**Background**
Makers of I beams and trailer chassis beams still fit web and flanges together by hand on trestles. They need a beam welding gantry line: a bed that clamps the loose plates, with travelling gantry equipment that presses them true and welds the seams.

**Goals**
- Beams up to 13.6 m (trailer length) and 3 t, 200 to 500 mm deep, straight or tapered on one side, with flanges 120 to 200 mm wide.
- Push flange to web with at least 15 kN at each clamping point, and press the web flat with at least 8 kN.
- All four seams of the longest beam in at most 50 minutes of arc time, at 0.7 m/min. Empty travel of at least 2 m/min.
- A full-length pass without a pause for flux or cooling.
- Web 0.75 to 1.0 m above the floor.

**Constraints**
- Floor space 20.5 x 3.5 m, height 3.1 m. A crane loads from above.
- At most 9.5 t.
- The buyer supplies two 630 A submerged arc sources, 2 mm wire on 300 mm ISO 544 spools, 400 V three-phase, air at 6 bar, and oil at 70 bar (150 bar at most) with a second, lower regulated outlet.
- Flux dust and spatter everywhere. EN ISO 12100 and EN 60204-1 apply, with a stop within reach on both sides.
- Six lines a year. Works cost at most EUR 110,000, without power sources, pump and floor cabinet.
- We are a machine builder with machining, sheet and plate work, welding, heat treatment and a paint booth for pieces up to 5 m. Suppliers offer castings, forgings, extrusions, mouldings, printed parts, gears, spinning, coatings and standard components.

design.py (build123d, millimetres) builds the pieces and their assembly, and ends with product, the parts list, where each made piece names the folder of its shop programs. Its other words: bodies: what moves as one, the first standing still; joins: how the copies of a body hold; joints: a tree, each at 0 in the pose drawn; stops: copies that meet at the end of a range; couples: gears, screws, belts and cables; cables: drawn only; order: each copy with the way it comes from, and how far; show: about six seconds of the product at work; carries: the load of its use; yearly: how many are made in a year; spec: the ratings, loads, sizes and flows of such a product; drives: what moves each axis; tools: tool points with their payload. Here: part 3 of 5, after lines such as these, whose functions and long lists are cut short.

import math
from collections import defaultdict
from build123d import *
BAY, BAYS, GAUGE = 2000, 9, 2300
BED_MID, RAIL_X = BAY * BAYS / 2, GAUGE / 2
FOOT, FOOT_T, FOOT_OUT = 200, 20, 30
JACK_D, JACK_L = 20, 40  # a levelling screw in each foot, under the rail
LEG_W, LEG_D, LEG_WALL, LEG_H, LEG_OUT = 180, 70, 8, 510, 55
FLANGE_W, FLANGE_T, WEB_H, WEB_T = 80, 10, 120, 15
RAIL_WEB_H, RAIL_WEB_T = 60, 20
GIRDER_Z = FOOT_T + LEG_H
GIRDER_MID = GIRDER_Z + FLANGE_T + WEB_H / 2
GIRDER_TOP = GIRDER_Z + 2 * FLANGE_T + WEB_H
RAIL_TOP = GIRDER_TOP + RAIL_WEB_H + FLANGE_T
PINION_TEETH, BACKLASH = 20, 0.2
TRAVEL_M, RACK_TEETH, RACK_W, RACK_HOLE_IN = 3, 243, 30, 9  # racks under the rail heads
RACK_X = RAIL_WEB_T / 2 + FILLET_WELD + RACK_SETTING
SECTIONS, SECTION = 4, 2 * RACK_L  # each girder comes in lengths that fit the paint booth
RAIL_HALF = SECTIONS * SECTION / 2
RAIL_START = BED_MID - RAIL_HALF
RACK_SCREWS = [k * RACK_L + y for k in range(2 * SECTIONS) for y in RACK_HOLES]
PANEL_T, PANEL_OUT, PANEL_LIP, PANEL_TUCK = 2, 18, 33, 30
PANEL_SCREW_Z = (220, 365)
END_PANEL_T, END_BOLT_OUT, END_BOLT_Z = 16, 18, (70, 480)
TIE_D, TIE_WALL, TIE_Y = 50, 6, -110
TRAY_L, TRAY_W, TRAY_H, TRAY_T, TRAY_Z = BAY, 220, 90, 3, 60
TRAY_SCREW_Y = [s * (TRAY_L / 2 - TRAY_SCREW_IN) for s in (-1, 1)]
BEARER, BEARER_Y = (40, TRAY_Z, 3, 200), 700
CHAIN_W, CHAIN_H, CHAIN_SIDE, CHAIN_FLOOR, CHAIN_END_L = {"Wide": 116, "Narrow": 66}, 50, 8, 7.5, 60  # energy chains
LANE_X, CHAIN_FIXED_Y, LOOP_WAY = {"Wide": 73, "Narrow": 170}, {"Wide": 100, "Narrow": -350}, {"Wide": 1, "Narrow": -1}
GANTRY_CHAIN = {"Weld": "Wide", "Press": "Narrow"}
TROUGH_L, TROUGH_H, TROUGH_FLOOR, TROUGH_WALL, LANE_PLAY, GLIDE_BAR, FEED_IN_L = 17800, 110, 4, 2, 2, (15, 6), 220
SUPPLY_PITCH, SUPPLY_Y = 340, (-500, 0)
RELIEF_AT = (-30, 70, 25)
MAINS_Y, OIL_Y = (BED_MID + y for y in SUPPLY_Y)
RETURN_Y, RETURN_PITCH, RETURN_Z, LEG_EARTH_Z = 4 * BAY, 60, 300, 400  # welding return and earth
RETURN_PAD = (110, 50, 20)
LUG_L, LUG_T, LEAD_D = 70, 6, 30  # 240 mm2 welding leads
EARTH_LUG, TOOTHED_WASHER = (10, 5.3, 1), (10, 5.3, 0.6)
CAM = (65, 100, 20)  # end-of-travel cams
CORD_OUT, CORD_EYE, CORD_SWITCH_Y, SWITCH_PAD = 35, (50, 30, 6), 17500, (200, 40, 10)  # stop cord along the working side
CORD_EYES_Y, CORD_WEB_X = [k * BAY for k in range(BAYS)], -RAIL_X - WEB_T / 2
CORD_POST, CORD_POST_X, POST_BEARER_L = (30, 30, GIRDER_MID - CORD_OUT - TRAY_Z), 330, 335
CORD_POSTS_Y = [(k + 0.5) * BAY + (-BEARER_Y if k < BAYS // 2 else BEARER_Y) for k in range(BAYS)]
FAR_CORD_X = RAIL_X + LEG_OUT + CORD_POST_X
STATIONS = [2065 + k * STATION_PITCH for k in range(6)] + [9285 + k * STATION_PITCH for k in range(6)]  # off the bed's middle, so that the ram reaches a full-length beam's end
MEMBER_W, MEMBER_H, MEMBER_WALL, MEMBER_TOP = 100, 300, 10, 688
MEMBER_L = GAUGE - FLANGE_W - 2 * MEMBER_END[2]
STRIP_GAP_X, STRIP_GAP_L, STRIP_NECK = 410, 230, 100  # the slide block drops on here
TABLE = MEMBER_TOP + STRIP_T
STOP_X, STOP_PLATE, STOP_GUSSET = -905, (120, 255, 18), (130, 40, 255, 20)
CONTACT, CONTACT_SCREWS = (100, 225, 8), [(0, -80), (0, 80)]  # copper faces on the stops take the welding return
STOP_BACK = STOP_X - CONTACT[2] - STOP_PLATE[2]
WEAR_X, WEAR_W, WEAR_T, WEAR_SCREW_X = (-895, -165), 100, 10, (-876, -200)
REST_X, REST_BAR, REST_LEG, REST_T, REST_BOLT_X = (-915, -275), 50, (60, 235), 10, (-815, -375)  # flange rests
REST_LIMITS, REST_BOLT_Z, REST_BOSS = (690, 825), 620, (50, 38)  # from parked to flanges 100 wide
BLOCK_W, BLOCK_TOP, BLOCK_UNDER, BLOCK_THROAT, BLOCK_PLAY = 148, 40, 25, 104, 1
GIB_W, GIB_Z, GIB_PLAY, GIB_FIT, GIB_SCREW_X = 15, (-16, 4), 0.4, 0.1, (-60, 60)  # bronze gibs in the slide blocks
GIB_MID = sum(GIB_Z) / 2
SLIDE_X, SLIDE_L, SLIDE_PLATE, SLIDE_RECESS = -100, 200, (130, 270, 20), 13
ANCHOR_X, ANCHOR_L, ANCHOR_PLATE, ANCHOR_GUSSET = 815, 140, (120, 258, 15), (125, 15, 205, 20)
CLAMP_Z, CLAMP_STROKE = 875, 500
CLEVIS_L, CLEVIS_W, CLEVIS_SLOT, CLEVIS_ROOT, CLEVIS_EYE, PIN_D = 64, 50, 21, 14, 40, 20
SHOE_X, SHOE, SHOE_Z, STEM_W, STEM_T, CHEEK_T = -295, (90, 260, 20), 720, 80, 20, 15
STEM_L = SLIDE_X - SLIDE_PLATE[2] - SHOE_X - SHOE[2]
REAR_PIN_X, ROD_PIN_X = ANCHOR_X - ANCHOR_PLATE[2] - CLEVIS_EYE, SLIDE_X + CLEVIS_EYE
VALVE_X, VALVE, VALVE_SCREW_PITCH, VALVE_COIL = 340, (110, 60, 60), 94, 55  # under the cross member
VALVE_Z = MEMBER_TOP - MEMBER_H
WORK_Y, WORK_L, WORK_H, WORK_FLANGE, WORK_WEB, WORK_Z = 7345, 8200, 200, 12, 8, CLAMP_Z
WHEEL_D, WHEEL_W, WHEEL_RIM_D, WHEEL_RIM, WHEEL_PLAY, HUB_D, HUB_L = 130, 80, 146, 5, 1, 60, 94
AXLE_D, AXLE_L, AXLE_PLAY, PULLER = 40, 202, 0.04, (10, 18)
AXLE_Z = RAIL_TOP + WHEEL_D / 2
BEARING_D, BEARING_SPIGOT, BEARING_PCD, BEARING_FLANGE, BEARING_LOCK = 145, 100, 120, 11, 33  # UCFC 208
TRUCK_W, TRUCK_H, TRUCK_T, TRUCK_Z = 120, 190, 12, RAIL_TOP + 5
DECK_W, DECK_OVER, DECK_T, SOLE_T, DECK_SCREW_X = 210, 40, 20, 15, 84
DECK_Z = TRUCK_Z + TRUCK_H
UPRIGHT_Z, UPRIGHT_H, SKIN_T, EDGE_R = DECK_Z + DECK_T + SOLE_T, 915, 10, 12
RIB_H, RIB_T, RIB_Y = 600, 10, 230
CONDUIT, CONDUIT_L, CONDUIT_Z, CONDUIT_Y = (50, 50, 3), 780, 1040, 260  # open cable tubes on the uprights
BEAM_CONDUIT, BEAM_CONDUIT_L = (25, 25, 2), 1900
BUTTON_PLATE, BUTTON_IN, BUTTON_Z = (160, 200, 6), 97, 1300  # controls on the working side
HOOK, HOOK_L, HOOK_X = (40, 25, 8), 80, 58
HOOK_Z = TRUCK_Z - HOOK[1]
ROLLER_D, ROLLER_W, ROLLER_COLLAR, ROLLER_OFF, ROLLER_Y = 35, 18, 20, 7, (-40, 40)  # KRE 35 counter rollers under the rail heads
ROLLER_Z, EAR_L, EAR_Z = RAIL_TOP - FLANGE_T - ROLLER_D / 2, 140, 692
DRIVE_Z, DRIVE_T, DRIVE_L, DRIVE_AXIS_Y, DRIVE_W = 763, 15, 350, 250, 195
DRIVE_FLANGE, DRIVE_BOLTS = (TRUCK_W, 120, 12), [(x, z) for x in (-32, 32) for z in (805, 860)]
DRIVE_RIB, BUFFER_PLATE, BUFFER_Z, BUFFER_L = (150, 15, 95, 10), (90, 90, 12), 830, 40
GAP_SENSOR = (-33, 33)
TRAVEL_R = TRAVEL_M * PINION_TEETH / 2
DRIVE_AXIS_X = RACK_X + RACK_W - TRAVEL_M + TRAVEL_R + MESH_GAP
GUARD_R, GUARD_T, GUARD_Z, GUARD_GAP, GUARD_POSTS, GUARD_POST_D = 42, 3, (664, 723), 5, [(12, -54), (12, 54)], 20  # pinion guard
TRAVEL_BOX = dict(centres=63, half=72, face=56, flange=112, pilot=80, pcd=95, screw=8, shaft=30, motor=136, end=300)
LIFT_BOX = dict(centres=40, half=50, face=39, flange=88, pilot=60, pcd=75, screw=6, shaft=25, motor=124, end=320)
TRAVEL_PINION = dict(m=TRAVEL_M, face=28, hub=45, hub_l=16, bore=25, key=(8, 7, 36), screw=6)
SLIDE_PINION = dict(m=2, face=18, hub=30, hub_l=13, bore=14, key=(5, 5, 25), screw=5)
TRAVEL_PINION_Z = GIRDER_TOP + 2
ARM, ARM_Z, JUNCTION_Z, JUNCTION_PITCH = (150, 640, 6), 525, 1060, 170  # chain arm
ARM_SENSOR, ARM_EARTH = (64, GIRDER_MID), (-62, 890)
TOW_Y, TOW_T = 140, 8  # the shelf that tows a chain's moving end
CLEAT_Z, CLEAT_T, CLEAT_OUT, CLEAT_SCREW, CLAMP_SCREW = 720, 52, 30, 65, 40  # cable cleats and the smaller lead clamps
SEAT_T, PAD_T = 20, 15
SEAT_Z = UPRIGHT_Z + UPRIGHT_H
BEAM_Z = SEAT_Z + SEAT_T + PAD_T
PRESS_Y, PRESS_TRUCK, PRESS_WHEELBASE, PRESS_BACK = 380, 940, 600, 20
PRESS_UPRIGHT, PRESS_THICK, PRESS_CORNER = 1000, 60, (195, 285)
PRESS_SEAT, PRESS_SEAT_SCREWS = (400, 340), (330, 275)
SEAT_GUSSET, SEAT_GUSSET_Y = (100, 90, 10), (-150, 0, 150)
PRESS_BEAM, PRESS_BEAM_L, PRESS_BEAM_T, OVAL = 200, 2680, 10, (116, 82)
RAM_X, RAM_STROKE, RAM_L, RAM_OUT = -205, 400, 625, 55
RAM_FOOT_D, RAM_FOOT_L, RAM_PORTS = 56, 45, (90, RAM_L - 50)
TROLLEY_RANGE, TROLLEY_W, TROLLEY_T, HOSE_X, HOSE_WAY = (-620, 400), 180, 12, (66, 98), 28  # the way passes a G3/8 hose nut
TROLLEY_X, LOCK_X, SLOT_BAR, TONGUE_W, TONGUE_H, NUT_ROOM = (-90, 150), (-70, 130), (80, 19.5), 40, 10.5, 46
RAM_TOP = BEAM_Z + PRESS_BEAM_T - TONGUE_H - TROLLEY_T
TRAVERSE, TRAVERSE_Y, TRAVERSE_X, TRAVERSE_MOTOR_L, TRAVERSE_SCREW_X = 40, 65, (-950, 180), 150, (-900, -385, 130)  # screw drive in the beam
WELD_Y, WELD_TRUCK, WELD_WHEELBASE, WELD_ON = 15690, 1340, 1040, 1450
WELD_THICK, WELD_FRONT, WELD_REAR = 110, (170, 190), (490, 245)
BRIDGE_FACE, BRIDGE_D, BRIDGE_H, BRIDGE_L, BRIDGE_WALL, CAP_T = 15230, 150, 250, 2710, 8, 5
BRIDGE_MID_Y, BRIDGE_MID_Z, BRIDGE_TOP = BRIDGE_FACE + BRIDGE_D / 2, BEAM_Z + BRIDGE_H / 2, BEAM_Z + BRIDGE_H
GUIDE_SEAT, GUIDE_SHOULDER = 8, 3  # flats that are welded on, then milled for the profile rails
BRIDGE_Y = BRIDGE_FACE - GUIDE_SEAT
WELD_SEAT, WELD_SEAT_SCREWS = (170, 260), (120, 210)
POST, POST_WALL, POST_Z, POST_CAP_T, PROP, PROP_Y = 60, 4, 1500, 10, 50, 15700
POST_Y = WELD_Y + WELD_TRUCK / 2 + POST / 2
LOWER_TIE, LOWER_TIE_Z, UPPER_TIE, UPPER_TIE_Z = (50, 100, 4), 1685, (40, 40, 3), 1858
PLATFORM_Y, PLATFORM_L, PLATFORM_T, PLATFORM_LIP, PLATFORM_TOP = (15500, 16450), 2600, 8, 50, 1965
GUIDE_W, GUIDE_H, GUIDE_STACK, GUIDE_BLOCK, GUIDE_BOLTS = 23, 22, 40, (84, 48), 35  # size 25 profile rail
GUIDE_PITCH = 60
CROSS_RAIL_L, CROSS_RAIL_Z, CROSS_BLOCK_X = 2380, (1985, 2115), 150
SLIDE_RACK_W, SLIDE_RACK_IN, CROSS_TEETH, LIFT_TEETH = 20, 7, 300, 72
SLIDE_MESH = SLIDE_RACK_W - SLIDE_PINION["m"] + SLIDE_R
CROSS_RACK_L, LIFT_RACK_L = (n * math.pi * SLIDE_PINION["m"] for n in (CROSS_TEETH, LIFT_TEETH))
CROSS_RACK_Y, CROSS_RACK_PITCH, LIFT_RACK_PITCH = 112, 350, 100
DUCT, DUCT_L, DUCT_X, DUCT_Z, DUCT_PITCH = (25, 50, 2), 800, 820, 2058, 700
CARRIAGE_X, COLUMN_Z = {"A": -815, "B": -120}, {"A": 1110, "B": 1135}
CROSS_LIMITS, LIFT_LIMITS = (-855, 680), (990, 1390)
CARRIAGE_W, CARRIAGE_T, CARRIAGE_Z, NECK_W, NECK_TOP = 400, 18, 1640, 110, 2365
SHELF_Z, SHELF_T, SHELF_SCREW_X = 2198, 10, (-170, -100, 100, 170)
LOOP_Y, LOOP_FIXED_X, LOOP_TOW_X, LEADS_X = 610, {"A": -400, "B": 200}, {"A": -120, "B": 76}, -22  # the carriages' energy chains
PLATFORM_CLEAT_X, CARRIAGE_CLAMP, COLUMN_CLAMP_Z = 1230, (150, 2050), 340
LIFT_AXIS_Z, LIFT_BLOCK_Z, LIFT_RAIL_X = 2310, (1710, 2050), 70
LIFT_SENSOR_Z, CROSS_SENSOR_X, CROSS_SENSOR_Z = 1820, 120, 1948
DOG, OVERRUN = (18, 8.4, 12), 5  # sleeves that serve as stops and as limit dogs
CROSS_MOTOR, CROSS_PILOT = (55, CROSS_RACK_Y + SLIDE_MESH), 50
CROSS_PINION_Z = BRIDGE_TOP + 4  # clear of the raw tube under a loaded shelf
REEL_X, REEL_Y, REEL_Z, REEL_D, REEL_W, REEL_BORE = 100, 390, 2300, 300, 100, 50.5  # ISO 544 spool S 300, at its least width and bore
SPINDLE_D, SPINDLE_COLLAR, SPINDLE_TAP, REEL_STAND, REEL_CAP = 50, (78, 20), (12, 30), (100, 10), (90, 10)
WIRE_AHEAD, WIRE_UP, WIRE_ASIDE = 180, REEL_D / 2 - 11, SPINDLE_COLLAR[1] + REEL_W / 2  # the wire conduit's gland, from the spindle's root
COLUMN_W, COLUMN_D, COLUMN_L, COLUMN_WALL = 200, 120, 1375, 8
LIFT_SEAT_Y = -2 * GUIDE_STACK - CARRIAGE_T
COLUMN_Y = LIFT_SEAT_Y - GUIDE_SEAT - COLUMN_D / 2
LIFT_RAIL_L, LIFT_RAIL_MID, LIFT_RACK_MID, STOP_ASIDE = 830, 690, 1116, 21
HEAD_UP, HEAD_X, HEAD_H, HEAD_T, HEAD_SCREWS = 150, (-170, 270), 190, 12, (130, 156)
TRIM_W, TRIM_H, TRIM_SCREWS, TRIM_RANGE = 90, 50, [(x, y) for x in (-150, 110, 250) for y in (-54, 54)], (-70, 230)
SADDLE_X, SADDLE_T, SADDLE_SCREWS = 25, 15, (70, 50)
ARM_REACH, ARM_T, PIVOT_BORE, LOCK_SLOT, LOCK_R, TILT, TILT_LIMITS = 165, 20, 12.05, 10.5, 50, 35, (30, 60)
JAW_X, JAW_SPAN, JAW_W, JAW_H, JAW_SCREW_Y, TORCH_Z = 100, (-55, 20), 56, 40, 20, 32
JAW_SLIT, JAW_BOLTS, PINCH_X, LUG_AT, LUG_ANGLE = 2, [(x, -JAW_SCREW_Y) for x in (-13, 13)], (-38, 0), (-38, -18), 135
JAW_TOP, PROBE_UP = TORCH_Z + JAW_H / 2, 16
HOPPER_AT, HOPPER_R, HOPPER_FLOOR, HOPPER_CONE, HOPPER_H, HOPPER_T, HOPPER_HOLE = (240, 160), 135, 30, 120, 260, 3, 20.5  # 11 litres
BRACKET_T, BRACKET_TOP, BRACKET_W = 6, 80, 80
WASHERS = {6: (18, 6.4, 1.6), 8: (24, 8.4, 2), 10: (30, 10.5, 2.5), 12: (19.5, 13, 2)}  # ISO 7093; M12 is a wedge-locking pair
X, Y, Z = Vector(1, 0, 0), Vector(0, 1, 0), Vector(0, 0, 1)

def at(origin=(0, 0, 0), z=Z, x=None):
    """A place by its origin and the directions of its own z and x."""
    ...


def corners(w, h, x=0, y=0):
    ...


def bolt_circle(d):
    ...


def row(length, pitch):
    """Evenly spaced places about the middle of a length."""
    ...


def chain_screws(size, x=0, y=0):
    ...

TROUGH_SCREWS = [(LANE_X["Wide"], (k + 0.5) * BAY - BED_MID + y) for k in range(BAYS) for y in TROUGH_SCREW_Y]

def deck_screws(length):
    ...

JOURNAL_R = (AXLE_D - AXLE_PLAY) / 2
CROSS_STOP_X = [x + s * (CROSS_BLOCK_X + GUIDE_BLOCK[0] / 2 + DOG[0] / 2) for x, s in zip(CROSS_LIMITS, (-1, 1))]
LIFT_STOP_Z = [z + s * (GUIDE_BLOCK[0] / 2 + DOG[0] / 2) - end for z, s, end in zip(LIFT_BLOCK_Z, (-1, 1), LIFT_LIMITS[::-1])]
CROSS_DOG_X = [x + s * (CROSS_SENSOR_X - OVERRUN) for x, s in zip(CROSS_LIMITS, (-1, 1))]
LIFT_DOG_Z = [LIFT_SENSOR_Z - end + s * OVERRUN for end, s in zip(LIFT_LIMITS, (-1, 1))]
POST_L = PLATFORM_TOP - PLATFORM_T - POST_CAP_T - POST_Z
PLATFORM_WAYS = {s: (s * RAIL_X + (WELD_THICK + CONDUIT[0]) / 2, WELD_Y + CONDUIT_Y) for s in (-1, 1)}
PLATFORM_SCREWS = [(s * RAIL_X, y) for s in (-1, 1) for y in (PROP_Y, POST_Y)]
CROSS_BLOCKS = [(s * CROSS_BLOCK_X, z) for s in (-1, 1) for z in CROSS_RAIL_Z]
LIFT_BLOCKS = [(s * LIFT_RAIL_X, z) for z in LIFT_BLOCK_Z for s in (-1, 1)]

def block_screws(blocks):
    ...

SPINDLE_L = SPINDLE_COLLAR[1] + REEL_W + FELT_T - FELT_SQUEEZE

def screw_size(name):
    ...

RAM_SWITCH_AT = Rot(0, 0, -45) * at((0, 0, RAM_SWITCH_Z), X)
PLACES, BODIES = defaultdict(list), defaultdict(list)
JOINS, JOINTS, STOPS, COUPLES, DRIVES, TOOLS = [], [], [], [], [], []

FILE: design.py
class Job:
    """A run of assembly steps on one body, written in the coordinates of one frame."""

    def __init__(self, frame, body, steps):
        self.frame, self.body, self.steps = frame, body, steps

    def on(self, place=Location(), body=None):
        return Job(self.frame * place, body or self.body, self.steps)

    def aside(self, place=Location(), body=None):
        return Job(self.frame * place, body or self.body, [])

    def point(self, *p):
        return [round(v, 3) for v in (self.frame * Pos(*p)).position]

    def way(self, v):
        return [round(c, 5) for c in (self.frame * Pos(v)).position - self.frame.position]

    def copy(self, piece, place=Location(), body=None):
        PLACES[piece].append(self.frame * place)
        BODIES[body or self.body].append(name := f"{piece}-{len(PLACES[piece])}")
        return name

    def step(self, names, way=Z, travel=60):
        move = {"path": [self.way(v) for v in way]} if isinstance(way, list) else {"from": self.way(way), "travel": travel}
        self.steps.append({"put": list(names), **(move if self.steps else {})})
        return names

    def put(self, piece, *places, way=Z, travel=60, weld=()):
        """Adds copies of a piece, each welded to the copies under weld."""
        names = self.step([self.copy(piece, p) for p in places or [Location()]], way, travel)
        join("weld", names, weld)
        return names

    def screws(self, piece, points, out=Z, *via):
        """Screws whose heads look toward out; via are the moves that bring them before their holes."""
        clear = screw_size(piece)[1] + 2
        return self.put(piece, *[at(p, out) for p in points], way=[out * clear, *via] if via else out, travel=clear)

    def washers(self, d, points, out=Z, *via):
        return self.put(f"Washer M{d}", *[at(p, out) for p in points], way=list(via) or out)

    def dogs(self, points, out=Z, extra=0):
        """Sleeves under M8 screws."""
        sleeves = self.put("Long sleeve" if extra else "Sleeve", *[at(p, out) for p in points], way=out)
        self.screws("Cap screw M8x30" if extra else "Cap screw M8x20", [Vector(p) + out * (DOG[2] + extra) for p in points], out)
        return sleeves

    def cleat(self, piece, screw):
        self.put(piece)
        self.screws("Cap screw M6x60", [(s * screw, 0, CLEAT_T) for s in (-1, 1)])

    def case(self, piece):
        """A box with two lugs, at the origin."""
        self.put(piece)
        self.screws("Cap screw M6x10", [(0, s * JUNCTION_PITCH / 2, 4) for s in (-1, 1)])

    def chain_end(self, piece, size):
        self.put(piece)
        self.screws("Flat screw M6x16", lifted(chain_screws(size), CHAIN_FLOOR))

    def earth(self, *via):
        """An earth point at the origin: toothed washer, ring lug and screw."""
        self.put("Toothed washer", way=list(via) or Z)
        self.put("Earth lug", Pos(0, 0, TOOTHED_WASHER[2]), way=list(via) or Z)
        self.screws("Cap screw M5x8", [(0, 0, TOOTHED_WASHER[2] + EARTH_LUG[2])], Z, *via)

    def take(self, group, way=Z, travel=60):
        """Adds what was built aside; the group is named after its first copy."""
        name = group.steps[0]["put"][0].lstrip("@").lower().replace("-", " ") + " group"
        self.steps.append({"group": name, "steps": group.steps})
        self.step(["@" + name], way, travel)

    def joint(self, name, kind, moves, axis, p=(0, 0, 0), **more):
        JOINTS.append({"name": name, "type": kind, "on": self.body, "moves": moves, "at": self.point(*p), "axis": self.way(axis), **more})


def join(kind, these, those):
    JOINS.extend([a, b, kind] for a in these for b in those)


def stops(joint, ends, *pairs):
    STOPS.extend({"joint": joint, "at": end, "between": list(pair)} for end, pair in zip(ends, pairs))


def drive(joint, by, rated, peak, speed, brake=True):
    DRIVES.append({"joint": joint, "by": by, "rated": rated, "peak": peak, "speed": speed, "brake": brake})


def lifted(points, z):
    return [(x, y, z) for x, y in points]


def in_mesh(m, along):
    """The turn of a pinion that stands so far along a rack on its -x side."""
    return Rot(0, 0, 180 + 360 / PINION_TEETH * (along / (math.pi * m) % 1))


def fit_pinion(job, kind, size, name, slide, rack, sense):
    """Keys a pinion to the shaft whose end is the job's origin; it rolls on the rack as the slide moves."""
    spin = job.on(body=name)
    spin.put(f"{kind} key", way=X, travel=20)
    gear = spin.put(f"{kind} pinion", way=-Z)
    spin.screws(f"Set screw M{size['screw']}x8", [(0, size["bore"] / 2 + 7.99, size["face"] + size["hub_l"] / 2)], Y)
    job.joint(name, "hinge", name, Z)
    COUPLES.append({"follows": name, "drive": slide, "ratio": sense * 360 / (math.pi * size["m"] * PINION_TEETH), "between": [gear[0], rack]})


SIDES = {-1: Pos(-RAIL_X, BED_MID) * Rot(0, 0, 180), 1: Pos(RAIL_X, BED_MID)}  # x points outward
RACKS, RAIL_STOPS, HOOKS = {}, {}, {}

def build_bed(bed):
    girders, legs = {}, {}
    for s, frame in SIDES.items():
        side = bed.on(frame)
        spots = [s * (k * BAY - BED_MID) for k in range(BAYS + 1)]
        feet = side.put("Foot", *[Pos(FOOT_OUT, y) for y in spots])
        stand = [at((LEG_OUT, y, FOOT_T), Z, Y) for y in spots]
        first, last = side.put("Corner leg" if s < 0 else "Tray corner leg", stand[0], stand[-1])
        legs[s] = [first, *side.put("Leg" if s < 0 else "Tray leg", *stand[1:-1]), last]
        JOINS.extend([a, b, "weld"] for a, b in zip(legs[s], feet))
        side.screws(f"Set screw M{JACK_D}x{JACK_L}", [(0, y, JACK_L) for y in spots])
        for k in range(SECTIONS):
            job = side.aside(at((0, s * ((k + 0.5) * SECTION - RAIL_HALF), 0), Z, Y))
            lower = job.put("Girder flange", Pos(0, 0, GIRDER_Z))
            web = job.put("Girder web", at((0, WEB_T / 2, GIRDER_MID), -Y), weld=lower)
            upper = job.put("Rack flange", Pos(0, 0, GIRDER_TOP - FLANGE_T), weld=web)
            neck = job.put("Rail web", at((0, RAIL_WEB_T / 2, GIRDER_TOP + RAIL_WEB_H / 2), -Y), weld=upper)
            head = job.put("Rail head", Pos(0, 0, RAIL_TOP - FLANGE_T), weld=neck)
            side.take(job)
            join("weld", lower, [name for i, name in enumerate(legs[s]) if (i * BAY - RAIL_START) // SECTION == k])
            girders[s, k] = lower + upper + web + neck + head
        for k in range(1, SECTIONS):
            JOINS.extend([a, b, "weld"] for a, b in zip(girders[s, k - 1], girders[s, k]))
            seam = at((-WEB_T / 2, s * (k * SECTION - RAIL_HALF), GIRDER_MID), -X)
            side.put("Splice plate", seam, way=-X, weld=[girders[s, k - 1][2], girders[s, k][2]])
    bed.put("Return pad", at((RAIL_X + LEG_OUT - LEG_WALL, RETURN_Y, RETURN_Z), -X), way=-X, travel=100, weld=[legs[1][RETURN_Y // BAY]])
    for y in CORD_EYES_Y:
        bed.put("Cord eye", at((CORD_WEB_X - CORD_EYE[0] / 2, y, GIRDER_MID), Y, -X), way=-X, weld=girders[-1, (y - RAIL_START) // SECTION][2:3])
    bed.put("Switch pad", at((CORD_WEB_X, CORD_SWITCH_Y, GIRDER_MID), -X), way=-X, weld=girders[-1, SECTIONS - 1][2:3])
    ends = {0: Location(), SECTIONS - 1: Pos(0, 2 * BED_MID) * Rot(0, 0, 180)}
    for k, frame in ends.items():
        bed.on(frame).put("End tie", at((0, TIE_Y, GIRDER_MID), -Y), way=-Y, travel=100, weld=[girders[s, k][2] for s in SIDES])
    for y in STATIONS:
        job = bed.aside(Pos(0, y))
        middle = MEMBER_TOP - MEMBER_H / 2
        member = job.put("Cross member", Pos(0, 0, middle))
        for s in SIDES:
            job.put("Member end", at((s * MEMBER_L / 2, 0, middle), X * s), way=X * s, weld=member + girders[s, (y - RAIL_START) // SECTION][:2])
        strip = job.put("Guide strip", Pos(0, 0, MEMBER_TOP), weld=member)
        stop = job.put("Stop plate", at((STOP_BACK, 0, TABLE + STOP_PLATE[1] / 2), X), weld=strip)
        job.put("Stop gusset", at((STOP_BACK, 0, TABLE), Y, -X), way=-X, weld=strip + stop)
        job.put("Rest boss", *[at((x, MEMBER_W / 2, REST_BOLT_Z), Y) for x in REST_BOLT_X], way=Y, weld=member)
        bed.take(job, travel=450)
    for frame in ends.values():
        end = bed.on(frame)
        end.put("End panel", at((0, -LEG_W / 2, FOOT_T + LEG_H / 2), -Y), way=-Y, travel=120)
        for s in SIDES:
            end.screws("Bolt M16x70", [(s * (RAIL_X + END_BOLT_OUT), LEG_WALL - LEG_W / 2, z) for z in END_BOLT_Z], Y, X * -s * 200)
    for s, frame in SIDES.items():
        side = bed.on(frame)
        RACKS[s] = side.put("Travel rack", Pos(RACK_X, -RAIL_HALF, GIRDER_TOP), way=X)[0]
        spots = [(RACK_X + RACK_HOLE_IN, y - RAIL_HALF) for y in RACK_SCREWS]
        side.washers(8, lifted(spots, GIRDER_TOP - FLANGE_T), -Z, -Z * 20, X * 100)
        side.screws("Bolt M8x25", lifted(spots, GIRDER_TOP - FLANGE_T - WASHERS[8][2]), -Z)
        bays = [(k + 0.5) * BAY - BED_MID for k in range(BAYS)]
        side.put("Side panel", *[at((PANEL_OUT, y, 0), -X, -Y) for y in bays], way=X, travel=100)
        for e in (-1, 1):
            side.screws("Cap screw M6x10", [(0, y - e * ((BAY - LEG_W) / 2 - PANEL_T), z) for y in bays for z in PANEL_SCREW_Z], Y * e, -X * 200)
    for k, e, y in ((0, -1, PRESS_Y - PRESS_BACK), (SECTIONS - 1, 1, WELD_Y + WELD_ON)):
        spot = Pos(RAIL_X + (WEB_T + CAM[0]) / 2, y + ARM_SENSOR[0] + e * (CAM[1] / 2 - 2 * OVERRUN), ARM_SENSOR[1] - CAM[2] / 2)
        bed.put("Limit cam", spot, way=X, weld=girders[1, k][2:3])
    for k in range(BAYS):
        tray = bed.on(Pos(RAIL_X + LEG_OUT, (k + 0.5) * BAY, TRAY_Z))
        job = tray.aside()
        trough = job.put("Chain tray")
        y = CORD_POSTS_Y[k] - (k + 0.5) * BAY
        job.put("Tray bearer", Pos(TRAY_W / 2, -y, -TRAY_Z / 2), way=-Z, weld=trough)
        stand = job.put("Post bearer", Pos((TRAY_W + POST_BEARER_L - BEARER[3]) / 2, y, -TRAY_Z / 2), way=-Z, weld=trough)
        post = job.put("Cord post", Pos(CORD_POST_X, y, 0), weld=stand)
        if k < BAYS - 1:
            job.put("Cord eye", at((CORD_POST_X, y, CORD_POST[2] + CORD_EYE[0] / 2), Y, Z), weld=post)
        else:
            job.put("Switch pad", at((CORD_POST_X, y, CORD_POST[2]), Z, Y), weld=post)
        tray.take(job, X)
        tray.screws("Bolt M8x12", [(TRAY_T, y, TRAY_H / 2) for y in TRAY_SCREW_Y], X, Z * 100)
    for piece, y in (("Supply box", MAINS_Y), ("Oil manifold", OIL_Y)):
        supply = bed.on(at((RAIL_X + LEG_OUT + TRAY_W, y, TRAY_Z + TRAY_H / 2), X, -Z))
        supply.put(piece)
        supply.screws("Cap screw M6x16", [(0, s * SUPPLY_PITCH / 2, 4) for s in (-1, 1)])
        supply.put("Nut M6", *[at((0, s * SUPPLY_PITCH / 2, -TRAY_T), -Z) for s in (-1, 1)], way=[-Z * 15, -X * 100])
    bed.on(supply.frame * at(RELIEF_AT, -X)).put("Relief valve")
    tray = bed.on(TRAY_AT * Pos(0, BED_MID, TRAY_Z + TRAY_T))
    tray.put("Chain trough", way=[Z * 200, X * 60, Z * 400, X * 500])  # over the cord posts
    tray.screws("Flat screw M6x16", lifted(TROUGH_SCREWS, TROUGH_FLOOR))
    for kind, size in GANTRY_CHAIN.items():
        tray.on(Pos(LANE_X[size], CHAIN_FIXED_Y[size], TROUGH_FLOOR)).chain_end(f"{kind} chain end", size)
    for place in RETURN_LUGS:
        lug = bed.on(place)
        lug.put("Cable lug", way=[Z * 200, -X * 600])
        lug.screws("Bolt M10x20", [(0, 0, LUG_T)], Z, Z * 200, -X * 600)
    bed.on(LEG_EARTH).earth(Z * 200, -X * 500)
    bed.on(CORD_SWITCH_AT).case("Cord switch")
    bed.on(FAR_SWITCH_AT).case("Cord switch")


TRAY_AT = Pos(RAIL_X + LEG_OUT)
CORD_SWITCH_AT = at((CORD_WEB_X - SWITCH_PAD[2], CORD_SWITCH_Y, GIRDER_MID), -X, Z)
FAR_SWITCH_AT = Pos(FAR_CORD_X, CORD_POSTS_Y[-1], GIRDER_MID - CORD_OUT + SWITCH_PAD[2])
RETURN_LUGS = [at((RAIL_X + LEG_OUT - LEG_WALL - RETURN_PAD[2], RETURN_Y + e * RETURN_PITCH / 2, RETURN_Z), -X, -Z) for e in (-1, 1)]
LEG_EARTH = at((RAIL_X + LEG_OUT - LEG_WALL, RETURN_Y, LEG_EARTH_Z), -X, -Z)


def build_flange_rest(station, number):
    """Set for the beam where it lies, and parked elsewhere."""
    name, face = f"flange rest {number}", MEMBER_W / 2 + REST_BOSS[1] + REST_T
    top = WORK_Z - WORK_H / 2 if STATIONS[number - 1] in LOADED else REST_LIMITS[0]
    rest = station.on(body=name).put("Flange rest", at((0, face, top), -Y), travel=300)
    station.washers(10, [(x, face, REST_BOLT_Z) for x in REST_BOLT_X], Y, Y * 60, Z * 400)
    bolts = station.screws("Bolt M10x25", [(x, face + WASHERS[10][2], REST_BOLT_Z) for x in REST_BOLT_X], Y, Y * 60, Z * 400)
    span = [z - top for z in REST_LIMITS]
    station.joint(name, "slide", name, Z, (sum(REST_BOLT_X) / 2, face, REST_BOLT_Z), range=span, holds_by=rest + [f"Rest boss-{2 * number}"])
    stops(name, span, rest + bolts[:1], rest + bolts[:1])


def build_clamp(station, number):
    name = f"clamp {number}"
    station.put("Wear plate", Pos(0, 0, TABLE))
    station.screws("Flat screw M8x20", [(x, 0, TABLE + WEAR_T) for x in WEAR_SCREW_X])
    stop = station.on(at((STOP_X - CONTACT[2], 0, TABLE + STOP_PLATE[1] / 2), X))
    stop.put("Contact plate")
    stop.screws("Flat screw M8x20", lifted(CONTACT_SCREWS, CONTACT[2]))
    build_flange_rest(station, number)

    job, face = station.aside(), ANCHOR_X - ANCHOR_PLATE[2]
    block = job.put("Anchor block", Pos(ANCHOR_X, 0, TABLE))
    back = job.put("Anchor plate", at((ANCHOR_X, 0, TABLE + ANCHOR_PLATE[1] / 2), -X), way=-X, weld=block)
    job.put("Anchor gusset", at((ANCHOR_X, 0, TABLE + BLOCK_TOP), -Y), way=X, weld=block + back)
    job.put("Clevis", at((face, 0, CLAMP_Z), Z, -X), way=-X, weld=back)
    station.take(job)
    join("weld", block + back, [f"Guide strip-{number}"])

    job, face = station.aside(body=name), SLIDE_X - SLIDE_PLATE[2]
    block = job.put("Slide block", Pos(SLIDE_X, 0, TABLE))
    upright = job.put("Slide plate", at((SLIDE_X, 0, TABLE + SLIDE_RECESS + 2 + SLIDE_PLATE[1] / 2), -X), way=-X, weld=block)
    job.put("Clevis", Pos(SLIDE_X, 0, CLAMP_Z), way=X, weld=upright)
    stem = job.put("Shoe stem", Pos(face - STEM_L / 2, 0, CLAMP_Z - STEM_T / 2), way=-X, weld=upright)
    for out in (Z, -Z):
        job.put("Stem cheek", at(Vector(face - CLEVIS_L / 2, 0, CLAMP_Z) + out * (STEM_T / 2), out), way=out, weld=upright + stem)
    job.put("Shoe", at((SHOE_X, 0, SHOE_Z + SHOE[1] / 2), X), way=-X, weld=stem)
    for angle in (0, 180):
        side = job.on(Pos(SLIDE_X + SLIDE_L / 2, 0, TABLE) * Rot(0, 0, angle))
        side.put("Gib", way=[-Y * 2 * GIB_W, -Z * 60])
        side.screws("Cap screw M5x12", [(x, BLOCK_W / 2, GIB_MID) for x in GIB_SCREW_X], Y)
    station.take(job, [X * (STRIP_GAP_X - SLIDE_X - SLIDE_L / 2), Z * 60])

    axis = at((REAR_PIN_X, 0, CLAMP_Z), -X, Z)
    unit = station.step([station.copy("Clamp barrel", axis), station.copy("Clamp rod", axis, name)], Y, 120)
    for x, body in ((REAR_PIN_X, station.body), (ROD_PIN_X, name)):
        pin = station.on(Pos(x, 0, CLAMP_Z), body)
        pin.put("Clevis screw", Pos(0, 0, CLEVIS_W / 2), travel=120)
        pin.put("Nut M16", at((0, 0, -CLEVIS_W / 2), -Z), way=[-Z * 30, Y * 150, Z * 300])
    valve = station.on(at((VALVE_X, 0, VALVE_Z), -Z))
    valve.put("Clamp valve", way=[Z * 20, Y * 200, -Z * 800])
    valve.screws("Cap screw M6x70", [(s * VALVE_SCREW_PITCH / 2, 0, VALVE[2]) for s in (-1, 1)], Z, Y * 200, -Z * 800)
    station.joint(name, "slide", name, -X, (SLIDE_X, 0, TABLE), range=[0, CLAMP_STROKE])
    stops(name, (0, CLAMP_STROKE), unit, unit)
    drive(name, unit, 21800, 46700, 75)  # 63 mm bore at 70 and 150 bar


def build_truck(bed, kind, s, y, length, wheelbase, hook_y):
    """A truck with its wheels, run onto the rail from the nearer end."""
    body, side = f"{kind.lower()} gantry", "left" if s < 0 else "right"
    job = bed.aside(Pos(s * RAIL_X, y), body)
    middle, inner = TRUCK_Z + TRUCK_H / 2, TRUCK_W / 2 - TRUCK_T
    first = job.put("Roller side" if kind == "Press" else "Weld truck side", at((-s * inner, 0, middle), X * -s, Y * -s))
    HOOKS[kind, s] = job.put("Hook", *[at((-s * HOOK_X, e * (hook_y - HOOK_L / 2), HOOK_Z), Z, Y * -s) for e in (-1, 1)], way=X * s, weld=first)
    ends = job.put("Drive end", at((0, length / 2, middle), -Y), way=X * s, weld=first)
    ends += job.put("Truck end" if kind == "Press" else "Buffer end", at((0, TRUCK_T - length / 2, middle), -Y), way=X * s, weld=first)
    second = job.put(f"{kind} truck side", at((s * inner, 0, middle), X * s, Y * s), way=X * s, weld=ends)
    top = job.put(f"{kind} deck", Pos(0, 0, DECK_Z), weld=first + second + ends)
    if s > 0:
        arm, way = job.put("Chain arm", at((DECK_W / 2, 0, ARM_Z + ARM[1] / 2), X), way=X, weld=top), LOOP_WAY[GANTRY_CHAIN[kind]]
        job.put("Chain shelf", at((LEG_OUT, 0, ARM_Z - TOW_T / 2), Z * way), way=-Z, weld=arm)
    for e, end in ((-1, "front"), (1, "rear")):
        name = f"{kind.lower()} wheel {side} {end}"
        hub = job.on(at((0, e * wheelbase / 2, AXLE_Z), X))
        hub.on(body=name).put("Flanged wheel" if s < 0 else "Plain wheel", way=-Y, travel=170)
        axle = hub.aside(body=name)
        axle.put("Axle")
        axle.put("Axle key", way=X, travel=20)
        hub.take(axle, travel=AXLE_L)
        for out in (Z, -Z):
            seat = hub.on(at(out * (TRUCK_W / 2), out))
            seat.on(body=name).put("Axle shim", Pos(0, 0, (HUB_L - TRUCK_W) / 2))
            seat.step([seat.copy("Bearing housing"), seat.copy("Bearing insert", body=name)])
            seat.washers(12, lifted(bolt_circle(BEARING_PCD), BEARING_FLANGE))
            seat.screws("Cap screw M12x25", lifted(bolt_circle(BEARING_PCD), BEARING_FLANGE + WASHERS[12][2]))
            seat.on(body=name).screws("Set screw M6x8", [(JOURNAL_R + 8, 0, BEARING_LOCK)], X)
        hub.joint(name, "hinge", name, -Z)
    if kind == "Press":
        for spot, end in zip(ROLLER_Y, ("front", "rear")):
            name, ear = f"counter roller {side} {end}", job.on(at((-s * inner, spot, ROLLER_Z), X * s))
            ear.step([ear.copy("Roller stud"), ear.copy("Counter roller", Pos(0, 0, ROLLER_OFF), name)])
            ear.put("Roller nut", at((0, 0, -TRUCK_T), -Z), way=-Z)
            ear.joint(name, "hinge", name, Z * s)
    if kind == "Weld":
        job.put("Buffer", at((0, -length / 2, BUFFER_Z), -Y), way=-Y)
    bed.take(job, -Y if y < BED_MID else Y, BED_MID - abs(y - BED_MID) + length)


GAP_SENSOR_AT = (GAP_SENSOR[0], DRIVE_L - BUFFER_PLATE[2], DRIVE_Z + DRIVE_T + BUFFER_PLATE[1] / 2 + GAP_SENSOR[1])


def build_travel_drive(bed, kind, s, y):
    """The bracket, gearmotor and pinion on the truck's end at y."""
    body, slide = f"{kind.lower()} gantry", f"{kind.lower()} travel"
    name = f"{kind.lower()} pinion {'left' if s < 0 else 'right'}"
    job, top = bed.aside(Pos(s * RAIL_X, y), body), DRIVE_Z + DRIVE_T
    base = job.put("Drive base", at((0, 0, top - DRIVE_T / 2), Z * s, X * s))
    flange = job.put("Drive flange", at((0, DRIVE_FLANGE[2], DRIVE_Z + DRIVE_FLANGE[1] / 2), -Y), way=-Y, weld=base)
    job.put("Drive rib", at((0, DRIVE_FLANGE[2], top), X), weld=base + flange)
    job.put("Buffer plate", at((0, DRIVE_L, top + BUFFER_PLATE[1] / 2), -Y), weld=base)
    axis = job.on(Pos(s * DRIVE_AXIS_X, DRIVE_AXIS_Y))
    along = RAIL_HALF + s * (y + DRIVE_AXIS_Y - BED_MID)
    shaft = axis.on(at((0, 0, TRAVEL_PINION_Z), Z, X * s) * in_mesh(TRAVEL_M, along))
    case = axis.copy(f"{kind} gearmotor", at((0, 0, top + TRAVEL_BOX["face"]), Z * s, X * s))
    unit = job.step([case, shaft.copy(f"{kind} output shaft", body=name)], Z, 220)
    axis.screws("Cap screw M8x30", lifted(bolt_circle(TRAVEL_BOX["pcd"]), DRIVE_Z), -Z)
    fit_pinion(shaft, "Travel", TRAVEL_PINION, name, slide, RACKS[s], s)
    axis.on(Rot(0, 0, 90 - 90 * s)).put("Pinion guard", way=X, travel=200)
    posts = [(s * x, y) for x, y in GUARD_POSTS]
    axis.washers(6, lifted(posts, GUARD_Z[1]), -Z)
    axis.screws("Cap screw M6x50", lifted(posts, GUARD_Z[1] - WASHERS[6][2]), -Z)
    if (kind, s) == ("Press", 1):
        job.put("Gap sensor", at(GAP_SENSOR_AT, -Y), way=[-Y * 40, Z * 100])
    bed.take(job, X * s, 200)
    face = bed.on(Pos(s * RAIL_X, y + DRIVE_FLANGE[2]), body)
    face.washers(10, [(x, 0, z) for x, z in DRIVE_BOLTS], Y, Y * 60, Z * 200)
    face.screws("Bolt M10x25", [(x, WASHERS[10][2], z) for x, z in DRIVE_BOLTS], Y, Y * 60, Z * 200)
    torque, speed = (80, 88) if kind == "Press" else (100, 44)
    drive(slide, unit, round(1000 * torque / TRAVEL_R), round(1600 * torque / TRAVEL_R), speed)


def button_place(width, thick):
    """Round the rear edge of a left upright, within reach from the aisle."""
    return at(((thick + BUTTON_PLATE[0]) / 2, width / 2 - BUTTON_IN, BUTTON_Z), Y, -X)


PRESS_STOP_AT = Pos(-RAIL_X) * button_place(PRESS_UPRIGHT, PRESS_THICK)
OPERATOR_AT = Pos(-RAIL_X, WELD_Y) * button_place(WELD_TRUCK, WELD_THICK)


def build_upright(job, kind, width, thick, edges, seat_y):
    """Two skins with ribs and edge bands between them, on a sole plate and under a seat."""
    inner = thick / 2 - SKIN_T
    sole = job.put(f"{kind} sole", Pos(0, 0, UPRIGHT_Z - SOLE_T))
    first = job.put(f"{kind} skin", at((inner, 0, UPRIGHT_Z), X), weld=sole)
    job.put(f"{kind} rib", *[at((0, e * RIB_Y + RIB_T / 2, UPRIGHT_Z + RIB_H / 2), -Y) for e in (-1, 1)], way=-X, weld=first)
    bands = [job.put(piece, at((0, e * width / 2, UPRIGHT_Z), X * e, Y * e), way=-X, weld=first + sole)[0] for e, piece in zip((-1, 1), edges)]
    second = job.put(f"{kind} skin", at((-thick / 2, 0, UPRIGHT_Z), X), way=-X, weld=bands + sole)
    seat = job.put(f"{kind} seat", Pos(0, seat_y, SEAT_Z), weld=first + second)
    job.put("Upright conduit", at(((thick + CONDUIT[0]) / 2, CONDUIT_Y, CONDUIT_Z + CONDUIT_L / 2), X, Z), way=X, weld=first)
    if job.frame.position.X < 0:
        job.put("Button plate", button_place(width, thick) * Pos(0, 0, -BUTTON_PLATE[2]), way=X, weld=first)
    return {1: first + seat, -1: second + seat, "rear": bands[1:]}


def bolt_upright(gantry, kind, s, length):
    truck, size = gantry.on(Pos(s * RAIL_X)), GANTRY_CHAIN[kind]
    truck.screws("Cap screw M12x35", lifted(deck_screws(length), DECK_Z), -Z)
    if s > 0:
        arm = truck.on(at((DECK_W / 2 + ARM[2], 0, 0), X))
        arm.on(Pos(0, JUNCTION_Z)).case("Junction box")
        arm.on(Pos(*ARM_EARTH) * Rot(0, 0, 90)).earth()
        arm.put("Sensor", Pos(*ARM_SENSOR))
        arm.on(Pos(0, CLEAT_Z)).cleat("Cable cleat", CLEAT_SCREW)
        truck.on(at((LEG_OUT + LANE_X[size], LOOP_WAY[size] * TOW_Y, ARM_Z - TOW_T), -Z)).chain_end(f"{kind} chain end", size)


def build_press(gantry):
    for s in SIDES:
        job = gantry.aside(Pos(s * RAIL_X))
        faces = build_upright(job, "Press", PRESS_UPRIGHT, PRESS_THICK, ["Press edge"] * 2, 0)
        for e in (-1, 1):
            job.put("Seat gusset", *[at((e * PRESS_THICK / 2, y, SEAT_Z), Y * -e, X * e) for y in SEAT_GUSSET_Y], way=X * e, travel=180, weld=faces[e])
        gantry.take(job, travel=250)
        bolt_upright(gantry, "Press", s, PRESS_TRUCK)
    gantry.on(PRESS_STOP_AT).case("Junction box")
    job, middle, t = gantry.aside(), BEAM_Z + PRESS_BEAM / 2, PRESS_BEAM_T
    floor = job.put("Press beam floor", at((0, 0, BEAM_Z + t), -Z))
    walls = job.put("Press beam side", *[at((0, e * (PRESS_BEAM / 2 - t), middle), Y * e) for e in (-1, 1)], weld=floor)
    top = job.put("Press beam top", Pos(0, 0, BEAM_Z + PRESS_BEAM - t), weld=walls)
    for s in SIDES:
        job.put("Press beam cap", at((s * PRESS_BEAM_L / 2, 0, middle), X * s), way=X * s, weld=floor + walls + top)
    job.put("Press pad", *[Pos(s * RAIL_X, 0, BEAM_Z - PAD_T) for s in SIDES], way=-Z, weld=floor)
    job.put("Beam conduit", Pos(0, (PRESS_BEAM + BEAM_CONDUIT[0]) / 2, middle), way=Y, weld=walls[1:])
    gantry.take(job)
    gantry.screws("Flat screw M12x35", [p for s in SIDES for p in lifted(corners(*PRESS_SEAT_SCREWS, s * RAIL_X), BEAM_Z)])

    trolley = gantry.on(Pos(RAM_X, 0, BEAM_Z), "press trolley")
    bar = trolley.put("Slot bar", Pos(0, 0, t), way=[Z * (PRESS_BEAM / 2 - t - SLOT_BAR[1] / 2), -X * (PRESS_BEAM_L / 2)])
    traverse = [gantry.copy("Traverse drive", Pos(0, 0, BEAM_Z + t)), trolley.copy("Traverse nut", Pos(LOCK_X[0], 0, t))]
    gantry.step(traverse, [Z * (PRESS_BEAM / 2 - t - TRAVERSE / 2), -Y * 38, -X * 1800])
    gantry.screws("Flat screw M8x20", [(x, TRAVERSE_Y, BEAM_Z) for x in TRAVERSE_SCREW_X], -Z)
    gantry.put("Edge trim", at((PRESS_BEAM_L / 2 + t, 0, middle), -X), way=X)
    job, axis = trolley.aside(Pos(0, 0, RAM_TOP - BEAM_Z)), at(z=-Z)
    job.put("Press trolley")
    unit = job.step([job.copy("Ram barrel", axis), job.copy("Ram rod", axis, "hold-down"), job.copy("Ram switch", axis * RAM_SWITCH_AT)], -Z)[:2]
    job.put("Nut M24", Pos(0, 0, TROLLEY_T))
    job.on(body="hold-down").put("Press foot", Pos(0, 0, RAM_FOOT_Z - RAM_TOP), way=-Z)
    trolley.take(job, -Z)
    for piece, x in zip(("Bolt M12x55", "Bolt M12x40"), LOCK_X):
        trolley.screws(piece, [(x, 0, RAM_TOP - BEAM_Z)], -Z)
    gantry.joint("press trolley", "slide", "press trolley", X, (RAM_X, 0, BEAM_Z + t), range=TROLLEY_RANGE)
    drive("press trolley", traverse, 500, 800, 25, False)  # the screw locks itself
    stops("press trolley", TROLLEY_RANGE, bar + floor, bar + floor)
    trolley.joint("hold-down", "slide", "hold-down", -Z, (0, 0, -RAM_L), range=[0, RAM_STROKE])
    stops("hold-down", (0, RAM_STROKE), unit, unit)
    drive("hold-down", unit, 10000, 15000, 50)  # 80 mm bore at 20 and 30 bar


RAM_FOOT_Z = RAM_TOP - RAM_L - RAM_OUT - RAM_FOOT_L


def build_portal(gantry):
    """The welding gantry's uprights, bridge and platform."""
    job, posts = gantry.aside(), []
    for s in SIDES:
        faces = build_upright(job.on(Pos(s * RAIL_X, WELD_Y)), "Weld", WELD_TRUCK, WELD_THICK, ["Weld front edge", "Weld rear edge"], BRIDGE_MID_Y - WELD_Y)
        posts += job.put("Rear post", at((s * RAIL_X, POST_Y, POST_Z + POST_L / 2), X, Z), way=Y, weld=faces["rear"])
        job.put("Post cap", Pos(s * RAIL_X, POST_Y, POST_Z + POST_L), weld=posts[-1:])
        job.put("Front post", Pos(s * RAIL_X, PROP_Y, SEAT_Z), weld=faces["rear"])
    job.put("Lower tie", Pos(0, POST_Y, LOWER_TIE_Z), way=Y, travel=100, weld=posts)
    job.put("Upper tie", Pos(0, POST_Y, UPPER_TIE_Z), way=Y, travel=100, weld=posts)
    gantry.take(job, travel=250)
    for s in SIDES:
        bolt_upright(gantry.on(Pos(0, WELD_Y)), "Weld", s, WELD_TRUCK)
    gantry.on(OPERATOR_AT).case("Operator panel")
    job = gantry.aside(Pos(0, BRIDGE_MID_Y))
    bridge = job.put("Bridge", Pos(0, 0, BRIDGE_MID_Z))
    for s in SIDES:
        job.put("Bridge cap", at((s * BRIDGE_L / 2, 0, BRIDGE_MID_Z), X * s), way=X * s, weld=bridge)
    job.put("Bridge pad", *[Pos(s * RAIL_X, 0, BEAM_Z - PAD_T) for s in SIDES], way=-Z, weld=bridge)
    job.put("Cross seat", *[at((0, BRIDGE_Y - BRIDGE_MID_Y, z), -Y) for z in CROSS_RAIL_Z], way=-Y, weld=bridge)
    gantry.take(job)
    gantry.screws("Flat screw M12x35", [p for s in SIDES for p in lifted(corners(*WELD_SEAT_SCREWS, s * RAIL_X, BRIDGE_MID_Y), BEAM_Z)])
    gantry.put("Platform", Pos(0, PLATFORM_Y[0], PLATFORM_TOP))
    gantry.screws("Bolt M10x20", lifted(PLATFORM_SCREWS, PLATFORM_TOP))
    gantry.put("Platform grommet", *[at(p, -Z) for p in lifted(PLATFORM_WAYS.values(), PLATFORM_TOP)])
    gantry.on(at((PLATFORM_CLEAT_X, WELD_Y, PLATFORM_TOP), Z, Y)).cleat("Cable cleat", CLEAT_SCREW)
    for x in LOOP_FIXED_X.values():
        gantry.on(at((x, BRIDGE_Y + LOOP_Y, PLATFORM_TOP), Z, Y)).chain_end("Carriage chain end", "Wide")

    front = gantry.on(at((0, BRIDGE_Y, 0), -Y))
    front.put("Cross rail", *[Pos(0, z) for z in CROSS_RAIL_Z])
    front.screws("Cap screw M6x20", [(x, z, GUIDE_H - 9) for z in CROSS_RAIL_Z for x in row(CROSS_RAIL_L, GUIDE_PITCH)], Z, Z * 100, Y * 400)
    front.dogs([(x, CROSS_SENSOR_Z, -GUIDE_SEAT) for x in CROSS_DOG_X], extra=GUIDE_SEAT)
    gantry.put("Cable duct", Pos(DUCT_X, BRIDGE_FACE - DUCT[0] / 2, DUCT_Z), way=-Y)
    front.screws("Cap screw M5x10", [(DUCT_X + s * DUCT_PITCH / 2, DUCT_Z, DUCT[2] - GUIDE_SEAT) for s in SIDES])
    gantry.put("Cross rack", at((CROSS_RACK_L / 2, BRIDGE_Y + CROSS_RACK_Y, BRIDGE_TOP), Z, Y))
    gantry.screws("Cap screw M5x20", [(x, BRIDGE_Y + CROSS_RACK_Y + SLIDE_RACK_IN, BRIDGE_TOP + SLIDE_RACK_W - 7) for x in row(CROSS_RACK_L, CROSS_RACK_PITCH)])


INWARD = {"A": 1, "B": -1}


def head_frame(tag):
    """Head A lies on the front of its column, head B on the back."""
    s = INWARD[tag]
    return at((CARRIAGE_X[tag], BRIDGE_Y + COLUMN_Y - s * COLUMN_D / 2, COLUMN_Z[tag] + HEAD_UP), Y * -s, X * s)


def torch_frame(tag):
    return head_frame(tag) * Pos(SADDLE_X - INWARD[tag] * ARM_REACH, -ARM_REACH, HEAD_T + TRIM_H + SADDLE_T + ARM_T) * Rot(0, 0, -TILT)


def carriage_clamp(tag):
    return at((INWARD[tag] * CARRIAGE_CLAMP[0], -GUIDE_STACK - CARRIAGE_T, CARRIAGE_CLAMP[1]), -Y)


def column_clamp(tag):
    return at((INWARD[tag] * COLUMN_W / 2, COLUMN_Y, COLUMN_Z[tag] + COLUMN_CLAMP_Z), X * INWARD[tag], Y * INWARD[tag])

def build_carriage(gantry, tag):
    s, x0, z0 = INWARD[tag], CARRIAGE_X[tag], COLUMN_Z[tag]
    cross, lift, column = f"cross {tag}", f"lift {tag}", f"column {tag}"
    carriage = gantry.on(Pos(x0, BRIDGE_Y), f"carriage {tag}")
    runners = {}
    for e in (s, -s):
        runners[e] = carriage.put("Guide block", *[at((e * CROSS_BLOCK_X, 0, z), -Y) for z in CROSS_RAIL_Z], way=X * -s, travel=1600)

    job, back, front = carriage.aside(), -GUIDE_STACK, -GUIDE_STACK - CARRIAGE_T
    body = job.put("Carriage plate", at((0, back, CARRIAGE_Z), -Y))
    shelf = job.aside()
    shelf.put("Reel stand", at((REEL_X - REEL_STAND[1], REEL_Y, REEL_Z), X), weld=shelf.put("Carriage shelf", Pos(0, 0, SHELF_Z)))
    job.take(shelf, Y)
    job.screws("Cap screw M8x25", [(x, back - CARRIAGE_T / 2, SHELF_Z + SHELF_T) for x in SHELF_SCREW_X])
    job.on(at((LOOP_TOW_X[tag], LOOP_Y, SHELF_Z), -Z, Y)).chain_end("Carriage chain end", "Wide")
    job.put("Sensor", at((0, back, LIFT_SENSOR_Z), Y), way=Y)
    job.put("Sensor", at((-s * CROSS_SENSOR_X, front, CROSS_SENSOR_Z), -Y), way=-Y)
    rack = at((SLIDE_MESH, LIFT_SEAT_Y, z0 + LIFT_RACK_MID - LIFT_RACK_L / 2), Y, -X)
    along = LIFT_AXIS_Z - rack.position.Z
    shaft = job.on(rack * Pos(SLIDE_MESH, along, 1) * in_mesh(SLIDE_PINION["m"], along))
    case = job.copy("Lift gearmotor", at((0, back + LIFT_BOX["face"], LIFT_AXIS_Z), Y * -s, -Z))
    unit = job.step([case, shaft.copy("Lift output shaft", body=f"lift pinion {tag}")], Y, 90)
    job.screws("Bolt M6x30", [(x, front, LIFT_AXIS_Z + z) for x, z in bolt_circle(LIFT_BOX["pcd"])], -Y)
    fit_pinion(shaft, "Slide", SLIDE_PINION, f"lift pinion {tag}", lift, f"Lift rack-{len(PLACES['Lift rack']) + 1}", -1)
    drive(lift, unit, 1500, 2400, 25)  # 30 N m on the pinion

    slide = job.aside(body=column)
    post = slide.put("Column", Pos(0, COLUMN_Y, z0))
    slide.put("Column cap", Pos(0, COLUMN_Y, z0 + COLUMN_L), weld=post)
    rear = slide.on(at((0, LIFT_SEAT_Y, z0), Y, Z))  # x up the column, y across it
    rear.put("Lift seat", Pos(0, -LIFT_RAIL_X), weld=post)
    rear.put("Rack seat", weld=post)
    slide.on(column_clamp(tag)).cleat("Lead clamp", CLAMP_SCREW)
    rear.put("Lift rail", *[Pos(LIFT_RAIL_MID, e * LIFT_RAIL_X) for e in (-1, 1)])
    rear.screws("Cap screw M6x20", [(LIFT_RAIL_MID + z, e * LIFT_RAIL_X, GUIDE_H - 9) for e in (-1, 1) for z in row(LIFT_RAIL_L, GUIDE_PITCH)])
    slide.put("Lift rack", rack, way=Y)
    rear.screws("Cap screw M5x20", [(LIFT_RACK_MID + z, SLIDE_MESH - SLIDE_RACK_IN, SLIDE_RACK_W - 7) for z in row(LIFT_RACK_L, LIFT_RACK_PITCH)])
    blocks = [rear.on(body=job.body).put("Guide block", *[Pos(z - z0, e * LIFT_RAIL_X) for e in (-1, 1)], way=way, travel=420)[0] for z, way in zip(LIFT_BLOCK_Z, (-X, X))]
    ends = rear.dogs([(z, STOP_ASIDE - LIFT_RAIL_X, 0) for z in LIFT_STOP_Z])
    rear.dogs([(z, 0, 0) for z in LIFT_DOG_Z])
    job.take(slide, -Y)
    job.screws("Cap screw M6x25", [(x, back, z) for x, z in block_screws(LIFT_BLOCKS)], Y)
    carriage.take(job, [-Y * 40, Z * 700])
    carriage.screws("Cap screw M6x25", [(x, front, z) for x, z in block_screws(CROSS_BLOCKS)], -Y)
    carriage.on(carriage_clamp(tag)).cleat("Lead clamp", CLAMP_SCREW)
    end = gantry.dogs([(CROSS_STOP_X[s < 0], BRIDGE_Y, CROSS_RAIL_Z[1] + STOP_ASIDE)], -Y)

    other = "B" if tag == "A" else "A"
    span = [limit - x0 for limit in CROSS_LIMITS]
    span[s > 0] -= s * CARRIAGE_W
    gantry.joint(cross, "slide", carriage.body, X, (x0, BRIDGE_Y, BRIDGE_MID_Z), range=span, after={f"cross {other}": CROSS_LIMITS[s > 0] - CARRIAGE_X[other]})
    stops(cross, span[::s], end + runners[-s][1:], ["Carriage plate-1", "Carriage plate-2"])
    span = [limit - z0 for limit in LIFT_LIMITS]
    carriage.joint(lift, "slide", column, Z, (0, front, LIFT_BLOCK_Z[0]), range=span)
    stops(lift, span[::-1], *zip(ends, blocks))

    job = carriage.aside(Pos(*CROSS_MOTOR))
    shaft = job.on(at((0, 0, CROSS_PINION_Z), Z, Y) * in_mesh(SLIDE_PINION["m"], CROSS_RACK_L / 2 - x0 - CROSS_MOTOR[0]))
    unit = job.step([job.copy("Cross gearmotor", Pos(0, 0, SHELF_Z + SHELF_T)), shaft.copy("Cross output shaft", body=f"cross pinion {tag}")])
    fit_pinion(shaft, "Slide", SLIDE_PINION, f"cross pinion {tag}", cross, "Cross rack-1", -1)
    carriage.take(job)
    carriage.on(Pos(*CROSS_MOTOR)).screws("Cap screw M6x16", lifted(bolt_circle(LIFT_BOX["pcd"]), SHELF_Z + SHELF_T + 8), Z, Z * 220)
    drive(cross, unit, 500, 1000, 33)  # 10 N m on the pinion

    hub, rim = carriage.on(at((REEL_X, REEL_Y, REEL_Z), X)), SPINDLE_COLLAR[1] + REEL_W
    hub.put("Conduit gland", at((-WIRE_AHEAD, WIRE_UP, WIRE_ASIDE), -X), way=-X)
    hub.put("Reel spindle")
    hub.screws("Bolt M12x35", [(0, 0, -REEL_STAND[1])], -Z)
    hub.on(body=f"reel {tag}").put("Wire reel", Pos(0, 0, SPINDLE_COLLAR[1]), travel=120)
    hub.put("Brake felt", Pos(0, 0, rim))
    hub.put("Reel cap", Pos(0, 0, SPINDLE_L))
    hub.put("Reel knob", Pos(0, 0, SPINDLE_L + REEL_CAP[1]))
    hub.joint(f"reel {tag}", "hinge", f"reel {tag}", Z)


BRACKET_AT = Pos(SADDLE_X, 0, HEAD_T + TRIM_H + SADDLE_T + ARM_T)
OUTLET_AT = BRACKET_AT * at((HOPPER_AT[0], BRACKET_TOP, HOPPER_AT[1]), Y)
TORCH_LUG = Pos(JAW_X + LUG_AT[0], LUG_AT[1], JAW_TOP) * Rot(0, 0, LUG_ANGLE)
